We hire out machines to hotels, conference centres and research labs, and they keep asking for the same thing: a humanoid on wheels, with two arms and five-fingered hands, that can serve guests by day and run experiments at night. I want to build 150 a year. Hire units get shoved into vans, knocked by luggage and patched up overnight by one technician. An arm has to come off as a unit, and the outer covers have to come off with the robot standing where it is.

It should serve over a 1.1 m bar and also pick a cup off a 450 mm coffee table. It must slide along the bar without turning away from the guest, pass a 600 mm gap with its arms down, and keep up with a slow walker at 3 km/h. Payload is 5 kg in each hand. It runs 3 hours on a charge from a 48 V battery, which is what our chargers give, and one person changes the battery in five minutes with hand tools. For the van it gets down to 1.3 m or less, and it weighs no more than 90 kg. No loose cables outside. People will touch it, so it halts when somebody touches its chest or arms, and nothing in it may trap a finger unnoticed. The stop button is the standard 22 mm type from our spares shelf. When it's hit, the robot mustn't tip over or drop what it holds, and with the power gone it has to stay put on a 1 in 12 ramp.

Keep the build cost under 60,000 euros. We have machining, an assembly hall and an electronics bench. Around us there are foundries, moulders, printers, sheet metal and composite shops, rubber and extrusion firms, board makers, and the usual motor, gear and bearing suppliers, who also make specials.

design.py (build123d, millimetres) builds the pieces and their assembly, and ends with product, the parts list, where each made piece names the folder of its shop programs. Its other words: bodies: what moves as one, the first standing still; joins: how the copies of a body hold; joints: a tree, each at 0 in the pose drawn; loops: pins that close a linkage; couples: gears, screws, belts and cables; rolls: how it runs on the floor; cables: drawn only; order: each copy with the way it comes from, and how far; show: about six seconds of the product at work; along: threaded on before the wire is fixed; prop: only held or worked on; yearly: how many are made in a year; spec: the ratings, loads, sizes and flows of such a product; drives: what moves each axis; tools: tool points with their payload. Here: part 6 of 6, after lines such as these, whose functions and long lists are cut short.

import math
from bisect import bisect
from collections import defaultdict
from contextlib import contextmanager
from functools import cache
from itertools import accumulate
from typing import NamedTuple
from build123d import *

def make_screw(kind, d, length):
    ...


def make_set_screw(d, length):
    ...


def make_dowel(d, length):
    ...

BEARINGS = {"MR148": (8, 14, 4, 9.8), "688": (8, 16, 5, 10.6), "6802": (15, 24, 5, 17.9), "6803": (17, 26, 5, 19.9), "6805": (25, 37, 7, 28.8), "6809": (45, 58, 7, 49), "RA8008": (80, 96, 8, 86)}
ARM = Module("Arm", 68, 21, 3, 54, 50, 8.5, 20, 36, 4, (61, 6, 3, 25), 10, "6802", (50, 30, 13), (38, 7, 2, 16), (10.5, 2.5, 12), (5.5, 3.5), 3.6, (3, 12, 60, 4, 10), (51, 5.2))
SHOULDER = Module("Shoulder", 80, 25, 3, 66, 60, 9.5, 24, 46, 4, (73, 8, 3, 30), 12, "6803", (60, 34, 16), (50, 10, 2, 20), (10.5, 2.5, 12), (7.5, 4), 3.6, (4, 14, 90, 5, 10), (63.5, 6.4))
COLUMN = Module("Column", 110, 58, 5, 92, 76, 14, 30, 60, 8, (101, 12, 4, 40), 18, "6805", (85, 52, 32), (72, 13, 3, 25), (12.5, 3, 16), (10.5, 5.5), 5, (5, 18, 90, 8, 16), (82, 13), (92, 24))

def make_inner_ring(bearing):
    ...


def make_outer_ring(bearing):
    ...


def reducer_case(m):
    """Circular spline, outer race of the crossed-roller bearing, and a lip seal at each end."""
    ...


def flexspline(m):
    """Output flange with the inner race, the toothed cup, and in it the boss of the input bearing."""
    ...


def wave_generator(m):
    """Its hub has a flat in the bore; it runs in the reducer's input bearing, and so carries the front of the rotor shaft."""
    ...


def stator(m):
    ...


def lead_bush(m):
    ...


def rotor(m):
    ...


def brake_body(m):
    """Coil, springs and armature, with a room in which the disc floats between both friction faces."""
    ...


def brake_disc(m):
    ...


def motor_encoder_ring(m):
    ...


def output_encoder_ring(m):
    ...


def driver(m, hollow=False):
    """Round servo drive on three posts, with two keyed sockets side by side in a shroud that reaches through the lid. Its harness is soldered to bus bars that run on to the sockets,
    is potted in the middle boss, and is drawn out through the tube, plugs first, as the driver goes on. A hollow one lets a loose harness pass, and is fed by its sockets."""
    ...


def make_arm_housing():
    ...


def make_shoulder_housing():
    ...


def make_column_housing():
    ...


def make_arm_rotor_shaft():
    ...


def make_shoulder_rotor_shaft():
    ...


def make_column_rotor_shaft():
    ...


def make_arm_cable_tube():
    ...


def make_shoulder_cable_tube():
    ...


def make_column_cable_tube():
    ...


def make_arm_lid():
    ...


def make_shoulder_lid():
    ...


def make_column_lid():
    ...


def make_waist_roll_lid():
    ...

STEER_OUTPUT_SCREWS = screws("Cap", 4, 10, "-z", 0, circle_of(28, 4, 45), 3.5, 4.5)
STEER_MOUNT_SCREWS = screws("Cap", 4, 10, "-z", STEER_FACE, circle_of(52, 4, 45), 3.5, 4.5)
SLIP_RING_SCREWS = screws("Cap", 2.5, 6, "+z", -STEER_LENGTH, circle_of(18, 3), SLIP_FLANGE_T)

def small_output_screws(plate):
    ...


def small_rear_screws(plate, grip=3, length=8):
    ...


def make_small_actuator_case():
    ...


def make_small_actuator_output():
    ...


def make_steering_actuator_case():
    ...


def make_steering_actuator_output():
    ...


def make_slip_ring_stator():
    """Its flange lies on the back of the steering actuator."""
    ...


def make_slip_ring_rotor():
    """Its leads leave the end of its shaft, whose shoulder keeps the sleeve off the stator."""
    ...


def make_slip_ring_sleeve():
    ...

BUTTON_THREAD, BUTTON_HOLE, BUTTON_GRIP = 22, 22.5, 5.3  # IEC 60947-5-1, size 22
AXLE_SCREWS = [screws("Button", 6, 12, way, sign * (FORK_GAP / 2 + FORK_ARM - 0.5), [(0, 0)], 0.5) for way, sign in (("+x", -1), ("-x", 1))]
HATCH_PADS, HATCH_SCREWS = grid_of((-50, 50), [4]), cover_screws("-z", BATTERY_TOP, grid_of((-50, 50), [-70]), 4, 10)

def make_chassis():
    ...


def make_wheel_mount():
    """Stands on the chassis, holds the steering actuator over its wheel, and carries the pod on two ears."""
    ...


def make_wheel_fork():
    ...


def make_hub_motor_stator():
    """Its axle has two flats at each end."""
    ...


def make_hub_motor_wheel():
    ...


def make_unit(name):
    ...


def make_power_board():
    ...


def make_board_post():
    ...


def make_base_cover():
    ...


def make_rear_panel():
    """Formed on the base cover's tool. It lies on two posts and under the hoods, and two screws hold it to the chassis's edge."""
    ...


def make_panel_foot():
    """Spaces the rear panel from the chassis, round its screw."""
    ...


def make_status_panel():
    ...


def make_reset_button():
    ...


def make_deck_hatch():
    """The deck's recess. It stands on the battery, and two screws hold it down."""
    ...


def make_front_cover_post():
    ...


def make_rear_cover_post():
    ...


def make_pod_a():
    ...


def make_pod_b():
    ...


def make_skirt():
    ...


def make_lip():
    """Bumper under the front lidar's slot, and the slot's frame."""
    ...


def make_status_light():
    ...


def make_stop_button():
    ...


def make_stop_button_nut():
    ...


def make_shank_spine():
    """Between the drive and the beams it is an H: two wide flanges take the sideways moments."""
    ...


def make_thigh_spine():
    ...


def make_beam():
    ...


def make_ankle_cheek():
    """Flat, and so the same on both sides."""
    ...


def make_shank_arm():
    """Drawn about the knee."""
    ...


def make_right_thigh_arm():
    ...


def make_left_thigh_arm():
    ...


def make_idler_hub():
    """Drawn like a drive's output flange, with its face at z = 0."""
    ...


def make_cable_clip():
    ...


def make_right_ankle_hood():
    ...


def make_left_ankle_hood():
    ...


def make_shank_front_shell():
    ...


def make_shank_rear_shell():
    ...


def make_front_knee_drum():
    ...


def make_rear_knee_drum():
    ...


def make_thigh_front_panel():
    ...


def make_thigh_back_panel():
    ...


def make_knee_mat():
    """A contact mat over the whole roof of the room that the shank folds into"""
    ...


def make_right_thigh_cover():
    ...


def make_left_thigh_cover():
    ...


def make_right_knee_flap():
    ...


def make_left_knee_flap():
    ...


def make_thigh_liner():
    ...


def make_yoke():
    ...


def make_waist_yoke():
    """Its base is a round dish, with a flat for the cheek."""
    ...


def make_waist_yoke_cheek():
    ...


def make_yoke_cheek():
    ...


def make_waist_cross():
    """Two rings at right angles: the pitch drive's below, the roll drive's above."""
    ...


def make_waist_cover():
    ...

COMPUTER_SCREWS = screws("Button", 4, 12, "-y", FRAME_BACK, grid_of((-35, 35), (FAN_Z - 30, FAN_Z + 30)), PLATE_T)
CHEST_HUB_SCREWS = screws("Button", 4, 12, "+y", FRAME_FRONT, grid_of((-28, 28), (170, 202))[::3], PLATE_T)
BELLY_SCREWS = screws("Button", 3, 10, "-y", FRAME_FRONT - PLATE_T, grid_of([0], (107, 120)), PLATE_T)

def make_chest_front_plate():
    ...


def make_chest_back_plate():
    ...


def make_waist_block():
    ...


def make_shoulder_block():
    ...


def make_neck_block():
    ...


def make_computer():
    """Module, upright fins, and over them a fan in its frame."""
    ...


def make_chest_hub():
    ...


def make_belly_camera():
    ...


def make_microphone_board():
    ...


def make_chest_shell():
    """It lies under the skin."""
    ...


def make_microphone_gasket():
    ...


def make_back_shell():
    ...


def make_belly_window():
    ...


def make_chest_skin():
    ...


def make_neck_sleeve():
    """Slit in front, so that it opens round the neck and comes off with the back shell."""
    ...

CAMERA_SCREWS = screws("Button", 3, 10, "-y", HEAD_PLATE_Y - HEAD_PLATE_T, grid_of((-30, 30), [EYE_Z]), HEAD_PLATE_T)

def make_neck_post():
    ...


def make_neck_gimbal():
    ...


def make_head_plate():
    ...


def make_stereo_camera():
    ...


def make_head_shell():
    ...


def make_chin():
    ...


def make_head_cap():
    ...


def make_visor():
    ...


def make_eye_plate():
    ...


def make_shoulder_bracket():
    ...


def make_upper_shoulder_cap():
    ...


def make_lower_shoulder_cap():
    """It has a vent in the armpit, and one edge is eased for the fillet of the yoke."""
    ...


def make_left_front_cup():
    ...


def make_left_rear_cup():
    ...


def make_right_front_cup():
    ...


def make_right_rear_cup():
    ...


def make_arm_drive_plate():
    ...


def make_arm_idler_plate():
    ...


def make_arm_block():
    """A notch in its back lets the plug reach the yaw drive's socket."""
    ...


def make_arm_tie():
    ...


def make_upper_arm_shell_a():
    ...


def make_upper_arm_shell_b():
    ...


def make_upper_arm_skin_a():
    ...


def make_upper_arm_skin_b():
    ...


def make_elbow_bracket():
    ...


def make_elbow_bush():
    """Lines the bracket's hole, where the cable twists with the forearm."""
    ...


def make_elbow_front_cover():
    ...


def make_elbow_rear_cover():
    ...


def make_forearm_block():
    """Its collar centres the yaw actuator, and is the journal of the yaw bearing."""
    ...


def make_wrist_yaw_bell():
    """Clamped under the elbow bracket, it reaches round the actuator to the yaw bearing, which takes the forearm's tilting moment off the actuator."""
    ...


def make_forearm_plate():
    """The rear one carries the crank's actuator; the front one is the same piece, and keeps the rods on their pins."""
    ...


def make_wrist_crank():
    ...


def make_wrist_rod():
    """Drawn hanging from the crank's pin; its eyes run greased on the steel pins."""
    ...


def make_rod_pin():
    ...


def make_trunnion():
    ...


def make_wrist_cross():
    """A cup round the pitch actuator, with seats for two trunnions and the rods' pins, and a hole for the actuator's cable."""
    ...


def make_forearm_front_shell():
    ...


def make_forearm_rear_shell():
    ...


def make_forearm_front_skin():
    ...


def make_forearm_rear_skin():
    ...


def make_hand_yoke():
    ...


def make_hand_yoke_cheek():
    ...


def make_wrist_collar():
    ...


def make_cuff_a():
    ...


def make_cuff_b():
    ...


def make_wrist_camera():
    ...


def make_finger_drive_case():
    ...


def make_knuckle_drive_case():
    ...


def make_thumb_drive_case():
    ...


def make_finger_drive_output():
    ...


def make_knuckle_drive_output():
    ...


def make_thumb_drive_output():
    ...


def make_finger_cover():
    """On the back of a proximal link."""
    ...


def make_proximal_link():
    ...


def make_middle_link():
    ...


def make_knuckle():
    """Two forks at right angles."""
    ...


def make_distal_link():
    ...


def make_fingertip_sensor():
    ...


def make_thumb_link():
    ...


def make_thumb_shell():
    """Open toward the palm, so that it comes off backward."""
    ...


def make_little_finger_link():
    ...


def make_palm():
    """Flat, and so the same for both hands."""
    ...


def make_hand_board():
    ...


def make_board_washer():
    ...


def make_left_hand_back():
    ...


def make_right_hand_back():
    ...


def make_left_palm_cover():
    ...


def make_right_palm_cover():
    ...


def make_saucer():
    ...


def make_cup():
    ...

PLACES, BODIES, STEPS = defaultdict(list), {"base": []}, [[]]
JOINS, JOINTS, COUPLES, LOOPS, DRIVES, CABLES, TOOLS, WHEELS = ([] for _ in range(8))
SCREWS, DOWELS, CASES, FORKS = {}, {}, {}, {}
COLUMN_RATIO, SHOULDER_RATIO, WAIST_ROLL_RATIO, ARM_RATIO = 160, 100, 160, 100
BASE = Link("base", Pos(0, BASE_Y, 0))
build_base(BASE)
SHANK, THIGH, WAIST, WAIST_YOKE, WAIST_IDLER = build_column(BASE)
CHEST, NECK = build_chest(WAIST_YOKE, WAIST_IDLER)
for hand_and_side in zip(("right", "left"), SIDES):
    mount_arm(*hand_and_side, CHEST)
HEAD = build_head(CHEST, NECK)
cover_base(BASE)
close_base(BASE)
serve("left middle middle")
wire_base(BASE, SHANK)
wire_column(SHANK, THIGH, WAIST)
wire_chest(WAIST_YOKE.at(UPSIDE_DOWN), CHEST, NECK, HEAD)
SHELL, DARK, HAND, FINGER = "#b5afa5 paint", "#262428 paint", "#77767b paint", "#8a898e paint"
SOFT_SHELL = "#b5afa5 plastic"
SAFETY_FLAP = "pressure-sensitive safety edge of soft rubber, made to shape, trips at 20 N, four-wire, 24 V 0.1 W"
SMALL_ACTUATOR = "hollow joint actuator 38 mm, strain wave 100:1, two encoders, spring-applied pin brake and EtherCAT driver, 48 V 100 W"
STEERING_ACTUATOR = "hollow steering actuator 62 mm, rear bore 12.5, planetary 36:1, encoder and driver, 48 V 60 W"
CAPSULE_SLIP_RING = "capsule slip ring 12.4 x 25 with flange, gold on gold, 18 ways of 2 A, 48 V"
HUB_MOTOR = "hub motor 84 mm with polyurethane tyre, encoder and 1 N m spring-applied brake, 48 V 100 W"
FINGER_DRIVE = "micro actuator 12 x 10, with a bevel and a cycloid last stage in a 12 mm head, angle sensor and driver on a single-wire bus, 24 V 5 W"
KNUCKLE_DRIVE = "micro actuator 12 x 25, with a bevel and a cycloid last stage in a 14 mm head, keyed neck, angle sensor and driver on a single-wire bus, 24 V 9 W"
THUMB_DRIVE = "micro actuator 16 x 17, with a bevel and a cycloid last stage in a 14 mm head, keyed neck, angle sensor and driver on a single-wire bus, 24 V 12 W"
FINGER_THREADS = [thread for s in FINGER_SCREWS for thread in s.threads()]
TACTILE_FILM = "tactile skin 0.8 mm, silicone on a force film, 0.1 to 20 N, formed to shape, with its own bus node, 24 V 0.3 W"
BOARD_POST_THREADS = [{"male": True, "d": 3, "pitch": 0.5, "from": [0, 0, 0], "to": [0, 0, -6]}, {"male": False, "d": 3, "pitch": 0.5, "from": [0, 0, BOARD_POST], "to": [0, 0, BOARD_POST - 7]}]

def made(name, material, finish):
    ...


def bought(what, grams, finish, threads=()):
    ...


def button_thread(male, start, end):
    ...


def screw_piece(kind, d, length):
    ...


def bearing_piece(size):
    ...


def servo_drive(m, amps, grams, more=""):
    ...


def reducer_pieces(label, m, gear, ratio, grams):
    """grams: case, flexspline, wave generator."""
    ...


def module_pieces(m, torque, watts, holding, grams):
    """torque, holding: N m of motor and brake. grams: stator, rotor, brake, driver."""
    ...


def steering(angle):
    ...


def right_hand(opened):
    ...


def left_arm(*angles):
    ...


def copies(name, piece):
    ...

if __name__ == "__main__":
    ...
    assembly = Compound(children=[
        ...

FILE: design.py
        *copies("Cap screw M6x90", make_screw("Cap", 6, 90)),  # Cap screw M6x90
        *copies("Set screw M2x3", make_set_screw(2, 3)),  # Set screw M2x3
        *copies("Tapping screw 2.2x6.5", make_screw("Tapping", 2.2, 6.5)),  # Tapping screw 2.2x6.5
        *copies("Tapping screw 2.2x9.5", make_screw("Tapping", 2.2, 9.5)),  # Tapping screw 2.2x9.5
        *copies("Tapping screw 2.9x13", make_screw("Tapping", 2.9, 13)),  # Tapping screw 2.9x13
        *copies("Tapping screw 2.9x19", make_screw("Tapping", 2.9, 19)),  # Tapping screw 2.9x19
        *copies("Tapping screw 2.9x9.5", make_screw("Tapping", 2.9, 9.5)),  # Tapping screw 2.9x9.5
        *copies("Wafer screw M2x4", make_screw("Wafer", 2, 4)),  # Wafer screw M2x4
        *copies("Dowel 3x12", make_dowel(3, 12)),  # Dowel 3x12
        *copies("Dowel 3x8", make_dowel(3, 8)),  # Dowel 3x8
        *copies("Dowel 4x10", make_dowel(4, 10)),  # Dowel 4x10
        *copies("Dowel 4x14", make_dowel(4, 14)),  # Dowel 4x14
        *copies("Dowel 5x10", make_dowel(5, 10)),  # Dowel 5x10
        *copies("Dowel 5x18", make_dowel(5, 18)),  # Dowel 5x18
        *copies("Dowel 6x12", make_dowel(6, 12)),  # Dowel 6x12
        *copies("Dowel 8x20", make_dowel(8, 20)),  # Dowel 8x20
        *copies("Dowel 8x16", make_dowel(8, 16)),  # Dowel 8x16
        *copies("Chassis", make_chassis()),  # Chassis
        *copies("Wheel mount", make_wheel_mount()),  # Wheel mount
        *copies("Steering actuator case", make_steering_actuator_case()),  # Steering actuator case
        *copies("Steering actuator output", make_steering_actuator_output()),  # Steering actuator output
        *copies("Slip ring stator", make_slip_ring_stator()),  # Slip ring stator
        *copies("Slip ring rotor", make_slip_ring_rotor()),  # Slip ring rotor
        *copies("Slip ring sleeve", make_slip_ring_sleeve()),  # Slip ring sleeve
        *copies("Wheel fork", make_wheel_fork()),  # Wheel fork
        *copies("Hub motor stator", make_hub_motor_stator()),  # Hub motor stator
        *copies("Hub motor wheel", make_hub_motor_wheel()),  # Hub motor wheel
        *copies("Lidar", make_unit("Lidar")),  # Lidar
        *copies("Contactor", make_unit("Contactor")),  # Contactor
        *copies("Converter", make_unit("Converter")),  # Converter
        *copies("Braking resistor", make_unit("Braking resistor")),  # Braking resistor
        *copies("Base controller", make_unit("Base controller")),  # Base controller
        *copies("Switch panel", make_unit("Switch panel")),  # Switch panel
        *copies("Safety relay", make_unit("Safety relay")),  # Safety relay
        *copies("Board post", make_board_post()),  # Board post
        *copies("Power board", make_power_board()),  # Power board
        *copies("Status light", make_status_light()),  # Status light
        *copies("Stop button", make_stop_button()),  # Stop button
        *copies("Stop button nut", make_stop_button_nut()),  # Stop button nut
        *copies("Rear panel", make_rear_panel()),  # Rear panel
        *copies("Panel foot", make_panel_foot()),  # Panel foot
        *copies("Shank spine", make_shank_spine()),  # Shank spine
        *copies("Column housing", make_column_housing()),  # Column housing
        *copies("Bearing 6805 inner ring", make_inner_ring("6805")),  # Bearing 6805 inner ring
        *copies("Bearing 6805 outer ring", make_outer_ring("6805")),  # Bearing 6805 outer ring
        *copies("Column lead bush", lead_bush(COLUMN)),  # Column lead bush
        *copies("Column stator", stator(COLUMN)),  # Column stator
        *copies("Column rotor shaft", make_column_rotor_shaft()),  # Column rotor shaft
        *copies("Column rotor", rotor(COLUMN)),  # Column rotor
        *copies("Column reducer case", reducer_case(COLUMN)),  # Column reducer case
        *copies("Column flexspline", flexspline(COLUMN)),  # Column flexspline
        *copies("Column wave generator", wave_generator(COLUMN)),  # Column wave generator
        *copies("Column cable tube", make_column_cable_tube()),  # Column cable tube
        *copies("Column brake", brake_body(COLUMN)),  # Column brake
        *copies("Column brake disc", brake_disc(COLUMN)),  # Column brake disc
        *copies("Column motor encoder ring", motor_encoder_ring(COLUMN)),  # Column motor encoder ring
        *copies("Column output encoder ring", output_encoder_ring(COLUMN)),  # Column output encoder ring
        *copies("Column driver", driver(COLUMN)),  # Column driver
        *copies("Column lid", make_column_lid()),  # Column lid
        *copies("Idler hub", make_idler_hub()),  # Idler hub
        *copies("Ankle cheek", make_ankle_cheek()),  # Ankle cheek
        *copies("Beam", make_beam()),  # Beam
        *copies("Thigh spine", make_thigh_spine()),  # Thigh spine
        *copies("Shank arm", make_shank_arm()),  # Shank arm
        *copies("Cable clip", make_cable_clip()),  # Cable clip
        *copies("Waist cross", make_waist_cross()),  # Waist cross
        *copies("Shoulder housing", make_shoulder_housing()),  # Shoulder housing
        *copies("Bearing 6803 inner ring", make_inner_ring("6803")),  # Bearing 6803 inner ring
        *copies("Bearing 6803 outer ring", make_outer_ring("6803")),  # Bearing 6803 outer ring
        *copies("Shoulder lead bush", lead_bush(SHOULDER)),  # Shoulder lead bush
        *copies("Shoulder stator", stator(SHOULDER)),  # Shoulder stator
        *copies("Shoulder rotor shaft", make_shoulder_rotor_shaft()),  # Shoulder rotor shaft
        *copies("Shoulder rotor", rotor(SHOULDER)),  # Shoulder rotor
        *copies("Waist roll reducer case", reducer_case(SHOULDER)),  # Waist roll reducer case
        *copies("Waist roll flexspline", flexspline(SHOULDER)),  # Waist roll flexspline
        *copies("Waist roll wave generator", wave_generator(SHOULDER)),  # Waist roll wave generator
        *copies("Shoulder cable tube", make_shoulder_cable_tube()),  # Shoulder cable tube
        *copies("Shoulder brake", brake_body(SHOULDER)),  # Shoulder brake
        *copies("Shoulder brake disc", brake_disc(SHOULDER)),  # Shoulder brake disc
        *copies("Shoulder motor encoder ring", motor_encoder_ring(SHOULDER)),  # Shoulder motor encoder ring
        *copies("Shoulder output encoder ring", output_encoder_ring(SHOULDER)),  # Shoulder output encoder ring
        *copies("Shoulder driver", driver(SHOULDER)),  # Shoulder driver
        *copies("Waist roll lid", make_waist_roll_lid()),  # Waist roll lid
        *copies("Bearing 6809 inner ring", make_inner_ring("6809")),  # Bearing 6809 inner ring
        *copies("Bearing 6809 outer ring", make_outer_ring("6809")),  # Bearing 6809 outer ring
        *copies("Shoulder lid", make_shoulder_lid()),  # Shoulder lid
        *copies("Bearing RA8008 inner ring", make_inner_ring("RA8008")),  # Bearing RA8008 inner ring
        *copies("Bearing RA8008 outer ring", make_outer_ring("RA8008")),  # Bearing RA8008 outer ring
        *copies("Right thigh arm", make_right_thigh_arm()),  # Right thigh arm
        *copies("Left thigh arm", make_left_thigh_arm()),  # Left thigh arm
        *copies("Waist block", make_waist_block()),  # Waist block
        *copies("Shoulder reducer case", reducer_case(SHOULDER)),  # Shoulder reducer case
        *copies("Shoulder flexspline", flexspline(SHOULDER)),  # Shoulder flexspline
        *copies("Shoulder wave generator", wave_generator(SHOULDER)),  # Shoulder wave generator
        *copies("Waist yaw driver", driver(SHOULDER, hollow=True)),  # Waist yaw driver
        *copies("Waist yoke", make_waist_yoke()),  # Waist yoke
        *copies("Waist yoke cheek", make_waist_yoke_cheek()),  # Waist yoke cheek
        *copies("Yoke cheek", make_yoke_cheek()),  # Yoke cheek
        *copies("Chest front plate", make_chest_front_plate()),  # Chest front plate
        *copies("Belly camera", make_belly_camera()),  # Belly camera
        *copies("Computer", make_computer()),  # Computer
        *copies("Neck block", make_neck_block()),  # Neck block
        *copies("Small actuator case", make_small_actuator_case()),  # Small actuator case
        *copies("Small actuator output", make_small_actuator_output()),  # Small actuator output
        *copies("Chest back plate", make_chest_back_plate()),  # Chest back plate
        *copies("Chest hub", make_chest_hub()),  # Chest hub
        *copies("Shoulder block", make_shoulder_block()),  # Shoulder block
        *copies("Shoulder pitch driver", driver(SHOULDER, hollow=True)),  # Shoulder pitch driver
        *copies("Shoulder bracket", make_shoulder_bracket()),  # Shoulder bracket
        *copies("Arm block", make_arm_block()),  # Arm block
        *copies("Arm housing", make_arm_housing()),  # Arm housing
        *copies("Bearing 6802 inner ring", make_inner_ring("6802")),  # Bearing 6802 inner ring
        *copies("Bearing 6802 outer ring", make_outer_ring("6802")),  # Bearing 6802 outer ring
        *copies("Arm lead bush", lead_bush(ARM)),  # Arm lead bush
        *copies("Arm stator", stator(ARM)),  # Arm stator
        *copies("Arm rotor shaft", make_arm_rotor_shaft()),  # Arm rotor shaft
        *copies("Arm rotor", rotor(ARM)),  # Arm rotor
        *copies("Arm reducer case", reducer_case(ARM)),  # Arm reducer case
        *copies("Arm flexspline", flexspline(ARM)),  # Arm flexspline
        *copies("Arm wave generator", wave_generator(ARM)),  # Arm wave generator
        *copies("Arm cable tube", make_arm_cable_tube()),  # Arm cable tube
        *copies("Arm brake", brake_body(ARM)),  # Arm brake
        *copies("Arm brake disc", brake_disc(ARM)),  # Arm brake disc
        *copies("Arm motor encoder ring", motor_encoder_ring(ARM)),  # Arm motor encoder ring
        *copies("Arm output encoder ring", output_encoder_ring(ARM)),  # Arm output encoder ring
        *copies("Shoulder yaw driver", driver(ARM, hollow=True)),  # Shoulder yaw driver
        *copies("Arm driver", driver(ARM)),  # Arm driver
        *copies("Arm lid", make_arm_lid()),  # Arm lid
        *copies("Yoke", make_yoke()),  # Yoke
        *copies("Forearm block", make_forearm_block()),  # Forearm block
        *copies("Wrist yaw bell", make_wrist_yaw_bell()),  # Wrist yaw bell
        *copies("Elbow bracket", make_elbow_bracket()),  # Elbow bracket
        *copies("Elbow bush", make_elbow_bush()),  # Elbow bush
        *copies("Arm drive plate", make_arm_drive_plate()),  # Arm drive plate
        *copies("Arm tie", make_arm_tie()),  # Arm tie
        *copies("Arm idler plate", make_arm_idler_plate()),  # Arm idler plate
        *copies("Forearm plate", make_forearm_plate()),  # Forearm plate
        *copies("Wrist crank", make_wrist_crank()),  # Wrist crank
        *copies("Rod pin", make_rod_pin()),  # Rod pin
        *copies("Wrist cross", make_wrist_cross()),  # Wrist cross
        *copies("Trunnion", make_trunnion()),  # Trunnion
        *copies("Bearing 688 inner ring", make_inner_ring("688")),  # Bearing 688 inner ring
        *copies("Bearing 688 outer ring", make_outer_ring("688")),  # Bearing 688 outer ring
        *copies("Bearing MR148 inner ring", make_inner_ring("MR148")),  # Bearing MR148 inner ring
        *copies("Bearing MR148 outer ring", make_outer_ring("MR148")),  # Bearing MR148 outer ring
        *copies("Wrist rod", make_wrist_rod()),  # Wrist rod
        *copies("Palm", make_palm()),  # Palm
        *copies("Little finger link", make_little_finger_link()),  # Little finger link
        *copies("Knuckle drive case", make_knuckle_drive_case()),  # Knuckle drive case
        *copies("Knuckle drive output", make_knuckle_drive_output()),  # Knuckle drive output
        *copies("Distal link", make_distal_link()),  # Distal link
        *copies("Fingertip sensor", make_fingertip_sensor()),  # Fingertip sensor
        *copies("Finger drive case", make_finger_drive_case()),  # Finger drive case
        *copies("Finger drive output", make_finger_drive_output()),  # Finger drive output
        *copies("Middle link", make_middle_link()),  # Middle link
        *copies("Proximal link", make_proximal_link()),  # Proximal link
        *copies("Knuckle", make_knuckle()),  # Knuckle
        *copies("Thumb drive case", make_thumb_drive_case()),  # Thumb drive case
        *copies("Thumb drive output", make_thumb_drive_output()),  # Thumb drive output
        *copies("Thumb link", make_thumb_link()),  # Thumb link
        *copies("Board washer", make_board_washer()),  # Board washer
        *copies("Hand board", make_hand_board()),  # Hand board
        *copies("Wrist collar", make_wrist_collar()),  # Wrist collar
        *copies("Hand yoke", make_hand_yoke()),  # Hand yoke
        *copies("Hand yoke cheek", make_hand_yoke_cheek()),  # Hand yoke cheek
        *copies("Wrist camera", make_wrist_camera()),  # Wrist camera
        *copies("Neck post", make_neck_post()),  # Neck post
        *copies("Microphone board", make_microphone_board()),  # Microphone board
        *copies("Microphone gasket", make_microphone_gasket()),  # Microphone gasket
        *copies("Neck gimbal", make_neck_gimbal()),  # Neck gimbal
        *copies("Head plate", make_head_plate()),  # Head plate
        *copies("Stereo camera", make_stereo_camera()),  # Stereo camera
        *copies("Battery", make_unit("Battery")),  # Battery
        *copies("Front cover post", make_front_cover_post()),  # Front cover post
        *copies("Status panel", make_status_panel()),  # Status panel
        *copies("Reset button", make_reset_button()),  # Reset button
        *copies("Rear cover post", make_rear_cover_post()),  # Rear cover post
        *copies("Lip", make_lip()),  # Lip
        *copies("Skirt", make_skirt()),  # Skirt
        *copies("Pod A", make_pod_a()),  # Pod A
        *copies("Pod B", make_pod_b()),  # Pod B
        *copies("Right ankle hood", make_right_ankle_hood()),  # Right ankle hood
        *copies("Left ankle hood", make_left_ankle_hood()),  # Left ankle hood
        *copies("Front knee drum", make_front_knee_drum()),  # Front knee drum
        *copies("Rear knee drum", make_rear_knee_drum()),  # Rear knee drum
        *copies("Waist cover", make_waist_cover()),  # Waist cover
        *copies("Thigh back panel", make_thigh_back_panel()),  # Thigh back panel
        *copies("Knee mat", make_knee_mat()),  # Knee mat
        *copies("Thigh front panel", make_thigh_front_panel()),  # Thigh front panel
        *copies("Upper shoulder cap", make_upper_shoulder_cap()),  # Upper shoulder cap
        *copies("Lower shoulder cap", make_lower_shoulder_cap()),  # Lower shoulder cap
        *copies("Right rear cup", make_right_rear_cup()),  # Right rear cup
        *copies("Right front cup", make_right_front_cup()),  # Right front cup
        *copies("Elbow rear cover", make_elbow_rear_cover()),  # Elbow rear cover
        *copies("Elbow front cover", make_elbow_front_cover()),  # Elbow front cover
        *copies("Forearm rear shell", make_forearm_rear_shell()),  # Forearm rear shell
        *copies("Forearm rear skin", make_forearm_rear_skin()),  # Forearm rear skin
        *copies("Forearm front shell", make_forearm_front_shell()),  # Forearm front shell
        *copies("Forearm front skin", make_forearm_front_skin()),  # Forearm front skin
        *copies("Finger cover", make_finger_cover()),  # Finger cover
        *copies("Thumb shell", make_thumb_shell()),  # Thumb shell
        *copies("Right hand back", make_right_hand_back()),  # Right hand back
        *copies("Right palm cover", make_right_palm_cover()),  # Right palm cover
        *copies("Cuff A", make_cuff_a()),  # Cuff A
        *copies("Cuff B", make_cuff_b()),  # Cuff B
        *copies("Left rear cup", make_left_rear_cup()),  # Left rear cup
        *copies("Left front cup", make_left_front_cup()),  # Left front cup
        *copies("Left hand back", make_left_hand_back()),  # Left hand back
        *copies("Left palm cover", make_left_palm_cover()),  # Left palm cover
        *copies("Belly window", make_belly_window()),  # Belly window
        *copies("Chest skin", make_chest_skin()),  # Chest skin
        *copies("Chin", make_chin()),  # Chin
        *copies("Visor", make_visor()),  # Visor
        *copies("Eye plate", make_eye_plate()),  # Eye plate
        *copies("Head cap", make_head_cap()),  # Head cap
        *copies("Deck hatch", make_deck_hatch()),  # Deck hatch
        *copies("Saucer", make_saucer()),  # Saucer
        *copies("Cup", make_cup()),  # Cup
        *copies("Thigh liner", make_thigh_liner()),  # Thigh liner
        *copies("Upper arm shell A", make_upper_arm_shell_a()),  # Upper arm shell A
        *copies("Upper arm skin A", make_upper_arm_skin_a()),  # Upper arm skin A
        *copies("Upper arm shell B", make_upper_arm_shell_b()),  # Upper arm shell B
        *copies("Upper arm skin B", make_upper_arm_skin_b()),  # Upper arm skin B
        *copies("Neck sleeve", make_neck_sleeve()),  # Neck sleeve
        *copies("Right thigh cover", make_right_thigh_cover()),  # Right thigh cover
        *copies("Left thigh cover", make_left_thigh_cover()),  # Left thigh cover
        *copies("Right knee flap", make_right_knee_flap()),  # Right knee flap
        *copies("Left knee flap", make_left_knee_flap()),  # Left knee flap
        *copies("Shank front shell", make_shank_front_shell()),  # Shank front shell
        *copies("Shank rear shell", make_shank_rear_shell()),  # Shank rear shell
        *copies("Head shell", make_head_shell()),  # Head shell
        *copies("Back shell", make_back_shell()),  # Back shell
        *copies("Chest shell", make_chest_shell()),  # Chest shell
        *copies("Base cover", make_base_cover()),  # Base cover
    ])

product = {
    "name": "Wheeled humanoid",
    "yearly": 150,
    "pieces": {
        "Arm housing": made("Arm housing", "aluminium 6061-T6", "aluminium"),
        "Shoulder housing": made("Shoulder housing", "aluminium 6061-T6", "aluminium"),
        "Column housing": made("Column housing", "aluminium 6061-T6", "aluminium"),
        "Arm rotor shaft": made("Arm rotor shaft", "stainless steel 303", "steel"),
        "Shoulder rotor shaft": made("Shoulder rotor shaft", "stainless steel 303", "steel"),
        "Column rotor shaft": made("Column rotor shaft", "stainless steel 303", "steel"),
        "Arm cable tube": made("Arm cable tube", "aluminium 6061-T6", "aluminium"),
        "Shoulder cable tube": made("Shoulder cable tube", "aluminium 6061-T6", "aluminium"),
        "Column cable tube": made("Column cable tube", "aluminium 6061-T6", "aluminium"),
        "Arm lid": made("Arm lid", "aluminium 6061-T6", "black anodised aluminium"),
        "Shoulder lid": made("Shoulder lid", "aluminium 6061-T6", "black anodised aluminium"),
        "Column lid": made("Column lid", "aluminium 6061-T6", "black anodised aluminium"),
        "Waist roll lid": made("Waist roll lid", "aluminium 7075-T6", "black anodised aluminium"),
        "Small actuator case": bought(SMALL_ACTUATOR, 125, "dark grey paint", small_rear_screws(3).threads(7.5)),
        "Small actuator output": bought(SMALL_ACTUATOR, 35, "steel", small_output_screws(3).threads(7.5)),
        "Steering actuator case": bought(STEERING_ACTUATOR, 380, "dark grey paint", STEER_MOUNT_SCREWS.threads(7.5) + SLIP_RING_SCREWS.threads()),
        "Steering actuator output": bought(STEERING_ACTUATOR, 110, "steel", STEER_OUTPUT_SCREWS.threads(7.5)),
        "Slip ring stator": bought(CAPSULE_SLIP_RING, 8, "black anodised aluminium"),
        "Slip ring rotor": bought(CAPSULE_SLIP_RING, 2, "black plastic"),
        "Slip ring sleeve": {**bought("rubber sleeve 7.2 x 4.8 x 5", 0.15, "black rubber"), "material": "rubber NBR"},
        "Chassis": made("Chassis", "mild steel S235", "black paint"),
        "Wheel mount": made("Wheel mount", "aluminium 6061-T6", "black anodised aluminium"),
        "Wheel fork": made("Wheel fork", "aluminium 6061-T6", "black anodised aluminium"),
        "Hub motor stator": bought(HUB_MOTOR, 520, "steel", [t for s in AXLE_SCREWS for t in s.threads()]),
        "Hub motor wheel": bought(HUB_MOTOR, 430, "black rubber"),
        "Power board": made("Power board", "FR4", "green"),
        "Board post": bought("hexagon spacer M3 x 10, male and female", 2, "brass", BOARD_POST_THREADS),
        "Base cover": made("Base cover", "ABS", "#1c1b1d paint"),
        "Deck hatch": made("Deck hatch", "PA12", "#1c1b1d paint"),
        "Rear panel": made("Rear panel", "ABS", "#1c1b1d paint"),
        "Status panel": made("Status panel", "resin", "#141315 paint"),
        "Panel foot": made("Panel foot", "ABS", "black plastic"),
        "Front cover post": made("Front cover post", "ABS", "black plastic"),
        "Rear cover post": made("Rear cover post", "ABS", "black plastic"),
        "Pod A": made("Pod A", "PC-ABS", "#1c1b1d paint"),
        "Pod B": made("Pod B", "PC-ABS", "#1c1b1d paint"),
        "Skirt": made("Skirt", "PA12", "#141315 paint"),
        "Lip": made("Lip", "PA12", "#141315 paint"),
        "Status light": bought("status LED with light guide, 24 V 0.2 W", 2, "white plastic"),
        "Reset button": bought("oval push button, one NO contact 24 V 1 A", 4, "#232225 plastic"),
        "Stop button": bought("stop button 22 mm, latching, two NC contacts 24 V 2 A", 45, "#232225 plastic", button_thread(True, -1, -32)),
        "Stop button nut": bought("ring nut M22 x 1", 3, "black plastic", button_thread(False, -BUTTON_GRIP, -BUTTON_GRIP - 5)),
        "Shank spine": made("Shank spine", "aluminium 7075-T6", "aluminium"),
        "Thigh spine": made("Thigh spine", "aluminium 7075-T6", "aluminium"),
        "Beam": made("Beam", "aluminium 7075-T6", "aluminium"),
        "Ankle cheek": made("Ankle cheek", "aluminium 7075-T6", "black anodised aluminium"),
        "Shank arm": made("Shank arm", "aluminium 7075-T6", SHELL),
        "Right thigh arm": made("Right thigh arm", "aluminium 7075-T6", "aluminium"),
        "Left thigh arm": made("Left thigh arm", "aluminium 7075-T6", "aluminium"),
        "Idler hub": made("Idler hub", "aluminium 6061-T6", "black anodised aluminium"),
        "Cable clip": bought("self-adhesive nylon clip for two 6 mm cables", 1, "white plastic"),
        "Right ankle hood": made("Right ankle hood", "PA12", "#141315 paint"),
        "Left ankle hood": made("Left ankle hood", "PA12", "#141315 paint"),
        "Shank front shell": made("Shank front shell", "PC-ABS", SHELL),
        "Shank rear shell": made("Shank rear shell", "PC-ABS", SHELL),
        "Front knee drum": made("Front knee drum", "resin", SHELL),
        "Rear knee drum": made("Rear knee drum", "resin", SHELL),
        "Thigh front panel": made("Thigh front panel", "PC-ABS", SHELL),
        "Thigh back panel": made("Thigh back panel", "PC-ABS", SHELL),
        "Right thigh cover": made("Right thigh cover", "PC-ABS", SHELL),
        "Left thigh cover": made("Left thigh cover", "PC-ABS", SHELL),
        "Thigh liner": made("Thigh liner", "PC-ABS", DARK),
        "Knee mat": bought("pressure-sensitive safety mat 204 x 170, cut to shape, four-wire, 24 V 0.1 W", 55, "black rubber"),
        "Right knee flap": bought(SAFETY_FLAP, 25, SOFT_SHELL),
        "Left knee flap": bought(SAFETY_FLAP, 25, SOFT_SHELL),
        "Yoke": made("Yoke", "aluminium 7075-T6", "black anodised aluminium"),
        "Waist yoke": made("Waist yoke", "aluminium 7075-T6", "black anodised aluminium"),
        "Yoke cheek": made("Yoke cheek", "aluminium 7075-T6", "black anodised aluminium"),
        "Waist yoke cheek": made("Waist yoke cheek", "aluminium 7075-T6", "black anodised aluminium"),
        "Waist cross": made("Waist cross", "aluminium 7075-T6", "aluminium"),
        "Waist cover": made("Waist cover", "resin", DARK),
        "Chest front plate": made("Chest front plate", "aluminium 6061-T6", "aluminium"),
        "Chest back plate": made("Chest back plate", "aluminium 6061-T6", "aluminium"),
        "Waist block": made("Waist block", "aluminium 6061-T6", "aluminium"),
        "Shoulder block": made("Shoulder block", "aluminium 6061-T6", "aluminium"),
        "Neck block": made("Neck block", "aluminium 6061-T6", "aluminium"),

        "Computer": bought("embedded GPU computer, 128 GB, Ethernet, Wi-Fi 6, USB and powered coax camera ports, with heat sink and 60 mm fan, 24 V 130 W", 620, "black anodised aluminium", COMPUTER_SCREWS.threads()),
        "Chest hub": bought("EtherCAT and Ethernet junction with fused 48 V 15 A and 24 V 7.5 A branches, a 48 V to 24 V 300 W converter for the hands, and for each hand a 24 V 1.5 A holding feed through a diode and a stop line", 230, "green plastic", CHEST_HUB_SCREWS.threads()),
        "Belly camera": bought("two-lens USB camera, 5 V 2 W", 60, "#08080a plastic", BELLY_SCREWS.threads()),
        "Microphone board": made("Microphone board", "FR4", "green"),
        "Microphone gasket": {**bought("self-adhesive closed-cell foam ring 6 x 3 x 1.5", 0.01, "black rubber"), "material": "foam"},
        "Chest shell": made("Chest shell", "PC-ABS", SHELL),
        "Back shell": made("Back shell", "PC-ABS", SHELL),
        "Chest skin": bought(TACTILE_FILM, 80, SOFT_SHELL),
        "Belly window": made("Belly window", "resin", "#08080a plastic"),
        "Neck sleeve": made("Neck sleeve", "rubber CR", "#5d5a56 rubber"),
        "Neck post": made("Neck post", "aluminium 7075-T6", "black anodised aluminium"),
        "Neck gimbal": made("Neck gimbal", "aluminium 6061-T6", "black anodised aluminium"),
        "Head plate": made("Head plate", "aluminium 6061-T6", "aluminium"),
        "Stereo camera": bought("stereo camera 3.7 MP 60 Hz with ambient light sensor and serial link, powered over its coax, 12 V 3 W", 110, "#08080a plastic", CAMERA_SCREWS.threads()),
        "Head shell": made("Head shell", "resin", SHELL),
        "Chin": made("Chin", "PA12", SHELL),
        "Head cap": made("Head cap", "PA12", SHELL),
        "Visor": made("Visor", "resin", "#08080a plastic"),
        "Eye plate": made("Eye plate", "resin", "#45444a plastic"),
        "Shoulder bracket": made("Shoulder bracket", "aluminium 7075-T6", "black anodised aluminium"),
        "Upper shoulder cap": made("Upper shoulder cap", "PA12", SHELL),
        "Lower shoulder cap": made("Lower shoulder cap", "PA12", SHELL),
        "Left front cup": made("Left front cup", "PA12", SHELL),
        "Left rear cup": made("Left rear cup", "PA12", SHELL),
        "Right front cup": made("Right front cup", "PA12", SHELL),
        "Right rear cup": made("Right rear cup", "PA12", SHELL),
        "Arm drive plate": made("Arm drive plate", "aluminium 7075-T6", "aluminium"),
        "Arm idler plate": made("Arm idler plate", "aluminium 7075-T6", "aluminium"),
        "Arm block": made("Arm block", "aluminium 6061-T6", "aluminium"),
        "Arm tie": made("Arm tie", "aluminium 6061-T6", "aluminium"),
        "Upper arm shell A": made("Upper arm shell A", "PA12", SHELL),
        "Upper arm shell B": made("Upper arm shell B", "PA12", SHELL),
        "Upper arm skin A": bought(TACTILE_FILM, 30, SOFT_SHELL),
        "Upper arm skin B": bought(TACTILE_FILM, 30, SOFT_SHELL),
        "Elbow bracket": made("Elbow bracket", "aluminium 7075-T6", "black anodised aluminium"),
        "Elbow bush": bought("nylon bush 8.5 x 7 x 3", 0.1, "white plastic"),
        "Elbow front cover": made("Elbow front cover", "PA12", SHELL),
        "Elbow rear cover": made("Elbow rear cover", "PA12", SHELL),
        "Forearm block": made("Forearm block", "aluminium 6061-T6", "aluminium"),
        "Wrist yaw bell": made("Wrist yaw bell", "aluminium 7075-T6", "aluminium"),
        "Forearm plate": made("Forearm plate", "aluminium 7075-T6", "aluminium"),
        "Wrist crank": made("Wrist crank", "aluminium 7075-T6", "aluminium"),
        "Wrist rod": made("Wrist rod", "phosphor bronze", "bronze"),
        "Rod pin": made("Rod pin", "stainless steel 303", "steel"),
        "Trunnion": made("Trunnion", "stainless steel 303", "steel"),
        "Wrist cross": made("Wrist cross", "aluminium 7075-T6", "black anodised aluminium"),
        "Forearm front shell": made("Forearm front shell", "PA12", SHELL),
        "Forearm rear shell": made("Forearm rear shell", "PA12", SHELL),
        "Forearm front skin": bought(TACTILE_FILM, 18, SOFT_SHELL),
        "Forearm rear skin": bought(TACTILE_FILM, 18, SOFT_SHELL),
        "Hand yoke": made("Hand yoke", "aluminium 7075-T6", "black anodised aluminium"),
        "Hand yoke cheek": made("Hand yoke cheek", "aluminium 7075-T6", "black anodised aluminium"),
        "Wrist collar": made("Wrist collar", "aluminium 6061-T6", "chrome"),
        "Cuff A": made("Cuff A", "PA12", SHELL),
        "Cuff B": made("Cuff B", "PA12", SHELL),
        "Wrist camera": bought("fisheye camera 3 MP, 200 degrees, with serial link, powered over its coax, 12 V 1 W", 1.5, "#08080a plastic"),
        "Finger drive case": bought(FINGER_DRIVE, 12, "chrome"),
        "Knuckle drive case": bought(KNUCKLE_DRIVE, 26, "chrome"),
        "Thumb drive case": bought(THUMB_DRIVE, 29, "chrome"),
        "Finger drive output": bought(FINGER_DRIVE, 3, "steel", FINGER_THREADS),
        "Knuckle drive output": bought(KNUCKLE_DRIVE, 3, "steel", FINGER_THREADS),
        "Thumb drive output": bought(THUMB_DRIVE, 3, "steel", FINGER_THREADS),
        "Proximal link": made("Proximal link", "aluminium 6061-T6", "aluminium"),
        "Finger cover": made("Finger cover", "PA12", HAND),
        "Middle link": made("Middle link", "aluminium 6061-T6", FINGER),
        "Knuckle": made("Knuckle", "aluminium 7075-T6", "aluminium"),
        "Distal link": made("Distal link", "aluminium 6061-T6", FINGER),
        "Fingertip sensor": bought("camera-based tactile fingertip with elastomer skin, its own processor and regulator, 24 V 0.3 W", 5, "#6f6e73 plastic"),
        "Thumb link": made("Thumb link", "aluminium 6061-T6", FINGER),
        "Thumb shell": made("Thumb shell", "PA12", HAND),
        "Little finger link": made("Little finger link", "aluminium 6061-T6", FINGER),
        "Palm": made("Palm", "aluminium 6061-T6", "aluminium"),
        "Hand board": made("Hand board", "FR4", "green"),
        "Left hand back": made("Left hand back", "PA12", HAND),
        "Right hand back": made("Right hand back", "PA12", HAND),
        "Left palm cover": made("Left palm cover", "PA12", HAND),
        "Right palm cover": made("Right palm cover", "PA12", HAND),
        "Saucer": {**bought("porcelain saucer 170", 210, "#e6e2dc plastic"), "material": "porcelain", "prop": True},
        "Cup": {**bought("porcelain cup 350 ml", 280, "#e6e2dc plastic"), "material": "porcelain", "prop": True},
        "Battery": bought("lithium battery 48 V 20 Ah in a steel case, with protection board, remote on-off, thermistor and outlets fused at 50, 10 and 15 A", 7000, "black paint", HATCH_SCREWS.threads()),
        "Lidar": bought("solid-state lidar, 24 V 10 W", 330, "#08080a plastic"),
        "Contactor": bought("safety contactor 48 V 80 A, two poles and a mirror contact, with precharge, coil 24 V", 260, "grey plastic"),
        "Safety relay": bought("two-channel safety relay with instant and 1.5 s delayed contacts, monitored reset and contactor feedback, 24 V 3 W", 200, "yellow plastic"),
        "Converter": bought("DC-DC converter 48 V to 24 V 400 W", 380, "aluminium"),
        "Braking resistor": bought("braking resistor 10 ohm 100 W with chopper", 150, "brass"),
        "Base controller": bought("four-axis EtherCAT hub motor driver, 48 V 4 x 8 A, with stop ramp, safe torque off, tilt sensor, Ethernet switch and 24 V outputs", 320, "black anodised aluminium"),
        "Switch panel": bought("panel with on-off button, 48 V 10 A charging socket and Ethernet socket", 90, "black plastic"),
        "Board washer": bought("nylon spacer 5 x 2.2 x 2", 0.04, "white plastic"),
        **module_pieces(COLUMN, 2.35, 600, 3, (490, 160, 240, 40)),
        **module_pieces(SHOULDER, 0.75, 480, 1, (150, 45, 85, 22)),
        **module_pieces(ARM, 0.36, 280, 0.5, (80, 25, 40, 14)),
        "Waist yaw driver": servo_drive(SHOULDER, 24, 22, ", hollow"),
        "Shoulder pitch driver": servo_drive(SHOULDER, 24, 22, ", hollow"),
        "Shoulder yaw driver": servo_drive(ARM, 14, 14, ", hollow"),
        **reducer_pieces("Column", COLUMN, "full-length size 32", COLUMN_RATIO, (1450, 700, 280)),
        **reducer_pieces("Shoulder", SHOULDER, "flat size 25", SHOULDER_RATIO, (350, 210, 90)),
        **reducer_pieces("Waist roll", SHOULDER, "flat size 25", WAIST_ROLL_RATIO, (350, 210, 90)),
        **reducer_pieces("Arm", ARM, "flat size 20", ARM_RATIO, (230, 125, 55)),
        **{f"Bearing {size} {ring} ring": bearing_piece(size) for size in BEARINGS for ring in ("inner", "outer")},
        **{name: {"bought": f"ISO2338 {d}x{length}"} for name, (d, length) in DOWELS.items()},
        **{name: screw_piece(*size) for name, size in SCREWS.items()},
    },
    "bodies": BODIES,
    "joins": JOINS,
    # Each range is that of its joint alone. The controller keeps limbs and fingers off each other, and allows the wrist's whole roll only near straight pitch.
    "joints": JOINTS,
    "couples": COUPLES,
    "loops": LOOPS,
    "drives": DRIVES,
    "tools": TOOLS,
    "rolls": {"along": [0, -1, 0], "wheels": WHEELS},
    # Rails: battery 48 V, 50 A fuse > contactor, with precharge > power board > motor rail: trunk 20 A, wheels 15 A, steering 2 x 5 A, braking resistor.
    #   The switch panel's button wakes the battery, and its socket charges it through a 15 A fuse and the protection board. No mains enters the robot.
    #   Battery, 10 A fuse > converter > 24 V 16 A > power board > logic rail: trunk 15 A; base controller 3 A, safety relay 1 A. It stays on in a stop.
    #   Motor rail > the hub's converter > hand rail, 24 V, 6.2 A to each hand. The logic rail backs it through a diode, limited to 1.5 A a hand: enough to hold 5 kg.
    # Stop: each of the button's two contacts > a channel of the safety relay. At once it orders all drives to brake, the wheels at 1 m/s2 at most;
    #   1.5 s later it drops safe torque off and the contactor, and all brakes close: column, waist, arms, wrists, neck and wheels. The button in front resets it.
    #   The fingers have no brakes, and keep their grip on the holding feed: as the hub's stop line opens, each hand board locks its drives at their angles and takes no more orders.
    #   If the supply fails, the four 1 N m wheel brakes alone stop 90 kg at 1.1 m/s2; they hold it on an even ramp of 1 in 12, but not with one wheel off the ground.
    # Trunk, black: 2 x 2.5 mm2 for 48 V and 2 x 1.5 mm2 for 24 V, from the power board. Blue: EtherCAT, Ethernet and safe torque off, from the base controller.
    #   Both: ankle > knee > waist pitch > waist roll, over each driver's through bus, > through the waist yaw's bore > chest hub > computer. The hub feeds the yaw's driver.
    # Each joint module: its own driver runs motor and brake by the orange lead, and reads both encoder rings. Their difference gives the joint's torque.
    #   Its lead ends in two slim plugs, for power and for signals, which pass the cable tube one after the other.
    # Each arm, 48 V 15 A on 1 mm2, hand rail on 0.5 mm2, logic, bus, stop line and a micro-coax: hub > coil > through the shoulder pitch's bore > roll > yaw > elbow,
    #   whose driver has a 5 A fuse for: through the wrist yaw's bore > coil > crank > wrist yaw, and crank > wrist pitch > hand board. The hub feeds the shoulder pitch's driver.
    #   The hand board is the arm's last EtherCAT slave. It feeds 22 drives and 5 fingertips through six 2 A fuses, and runs their buses; a fingertip sends forces, not pictures.
    # The micro-coax passes the board by: it powers the wrist camera from the computer.
    # Neck, 48 V 5 A: hub > yaw > pitch > roll. Computer, 24 V 6 A: from the hub; it powers the stereo camera over a coax, belly camera and microphone board over USB.
    # Touch: the skins on chest, upper arms and forearms report to the hub or the nearest driver; the knee's mat and both flaps, in series, to the knee's driver. A touch halts the move.
    # Base controller: four hub motors with their encoders and brakes, both lidars, the lights, and the bus of the steering actuators, whose power comes from the power board.
    #   Each hub motor's leads pass a slip ring of 18 ways, 2 A each: four in parallel for each phase, 8 A; two for the brake; four for the encoder's supply and RS-485 pair.
    "cables": CABLES,
    "order": STEPS[0],
    "show": [{"move": {"right shoulder pitch": -16, "right shoulder roll": -14, "right shoulder yaw": 20, "neck pitch": -15}, "seconds": 0.7},
             {"move": {"roll": 400, "waist pitch": -26, "waist roll": 2, "waist yaw": 5, "right shoulder pitch": -40, "right elbow": -30, "right wrist yaw": 30, **right_hand(0.6),
                       **left_arm(-55, -8, 4, 18, 20, 4, 8)}, "seconds": 1.5},
             {"move": {"ankle": 45, "knee": -83, "waist pitch": 14, "waist roll": 6, "waist yaw": 30, "neck yaw": 25, "neck pitch": -5, "neck roll": 9, **steering(45),
                       "right shoulder pitch": 5, "right shoulder roll": -35, "right shoulder yaw": 55, "right elbow": 10, "right wrist yaw": 75, "right wrist roll": 30, "right wrist pitch": -8,
                       **right_hand(1), **left_arm(-25, -14, 18, -12, 15, 4, 8)}, "seconds": 2},
             {"move": {"roll": 0, "ankle": 0, "knee": 0, "waist pitch": 0, "waist roll": 0, "waist yaw": 0, "neck yaw": 0, "neck roll": 0, **steering(0),
                       "right shoulder pitch": -16, "right shoulder roll": -14, "right shoulder yaw": 20, "right elbow": 0, "right wrist yaw": 0, "right wrist roll": 0, "right wrist pitch": 0,
                       **right_hand(0), **left_arm(0, 0, 0, 0, 0, 0, 0)}, "seconds": 1.8}],
    # With 5 kg in each hand and both arms straight out, the weight is 3 to 6 degrees inside the wheels, by the waist's yaw; a column leant out without folding would tip it.
    # So the controller, which knows the load from the joints' torques, leans the column the other way, and refuses any pose with less than 8 degrees (1.4 m/s2) in hand, or less than 13 at over 0.3 m/s.
    # It also keeps the waist's roll and yaw under their ratings: with both loaded arms straight out, the robot turns on its wheels instead.
    "spec": {"size": [495, None, None], "grams": 80000, "volts": 48, "watts": 300, "run_hours": 3},
}
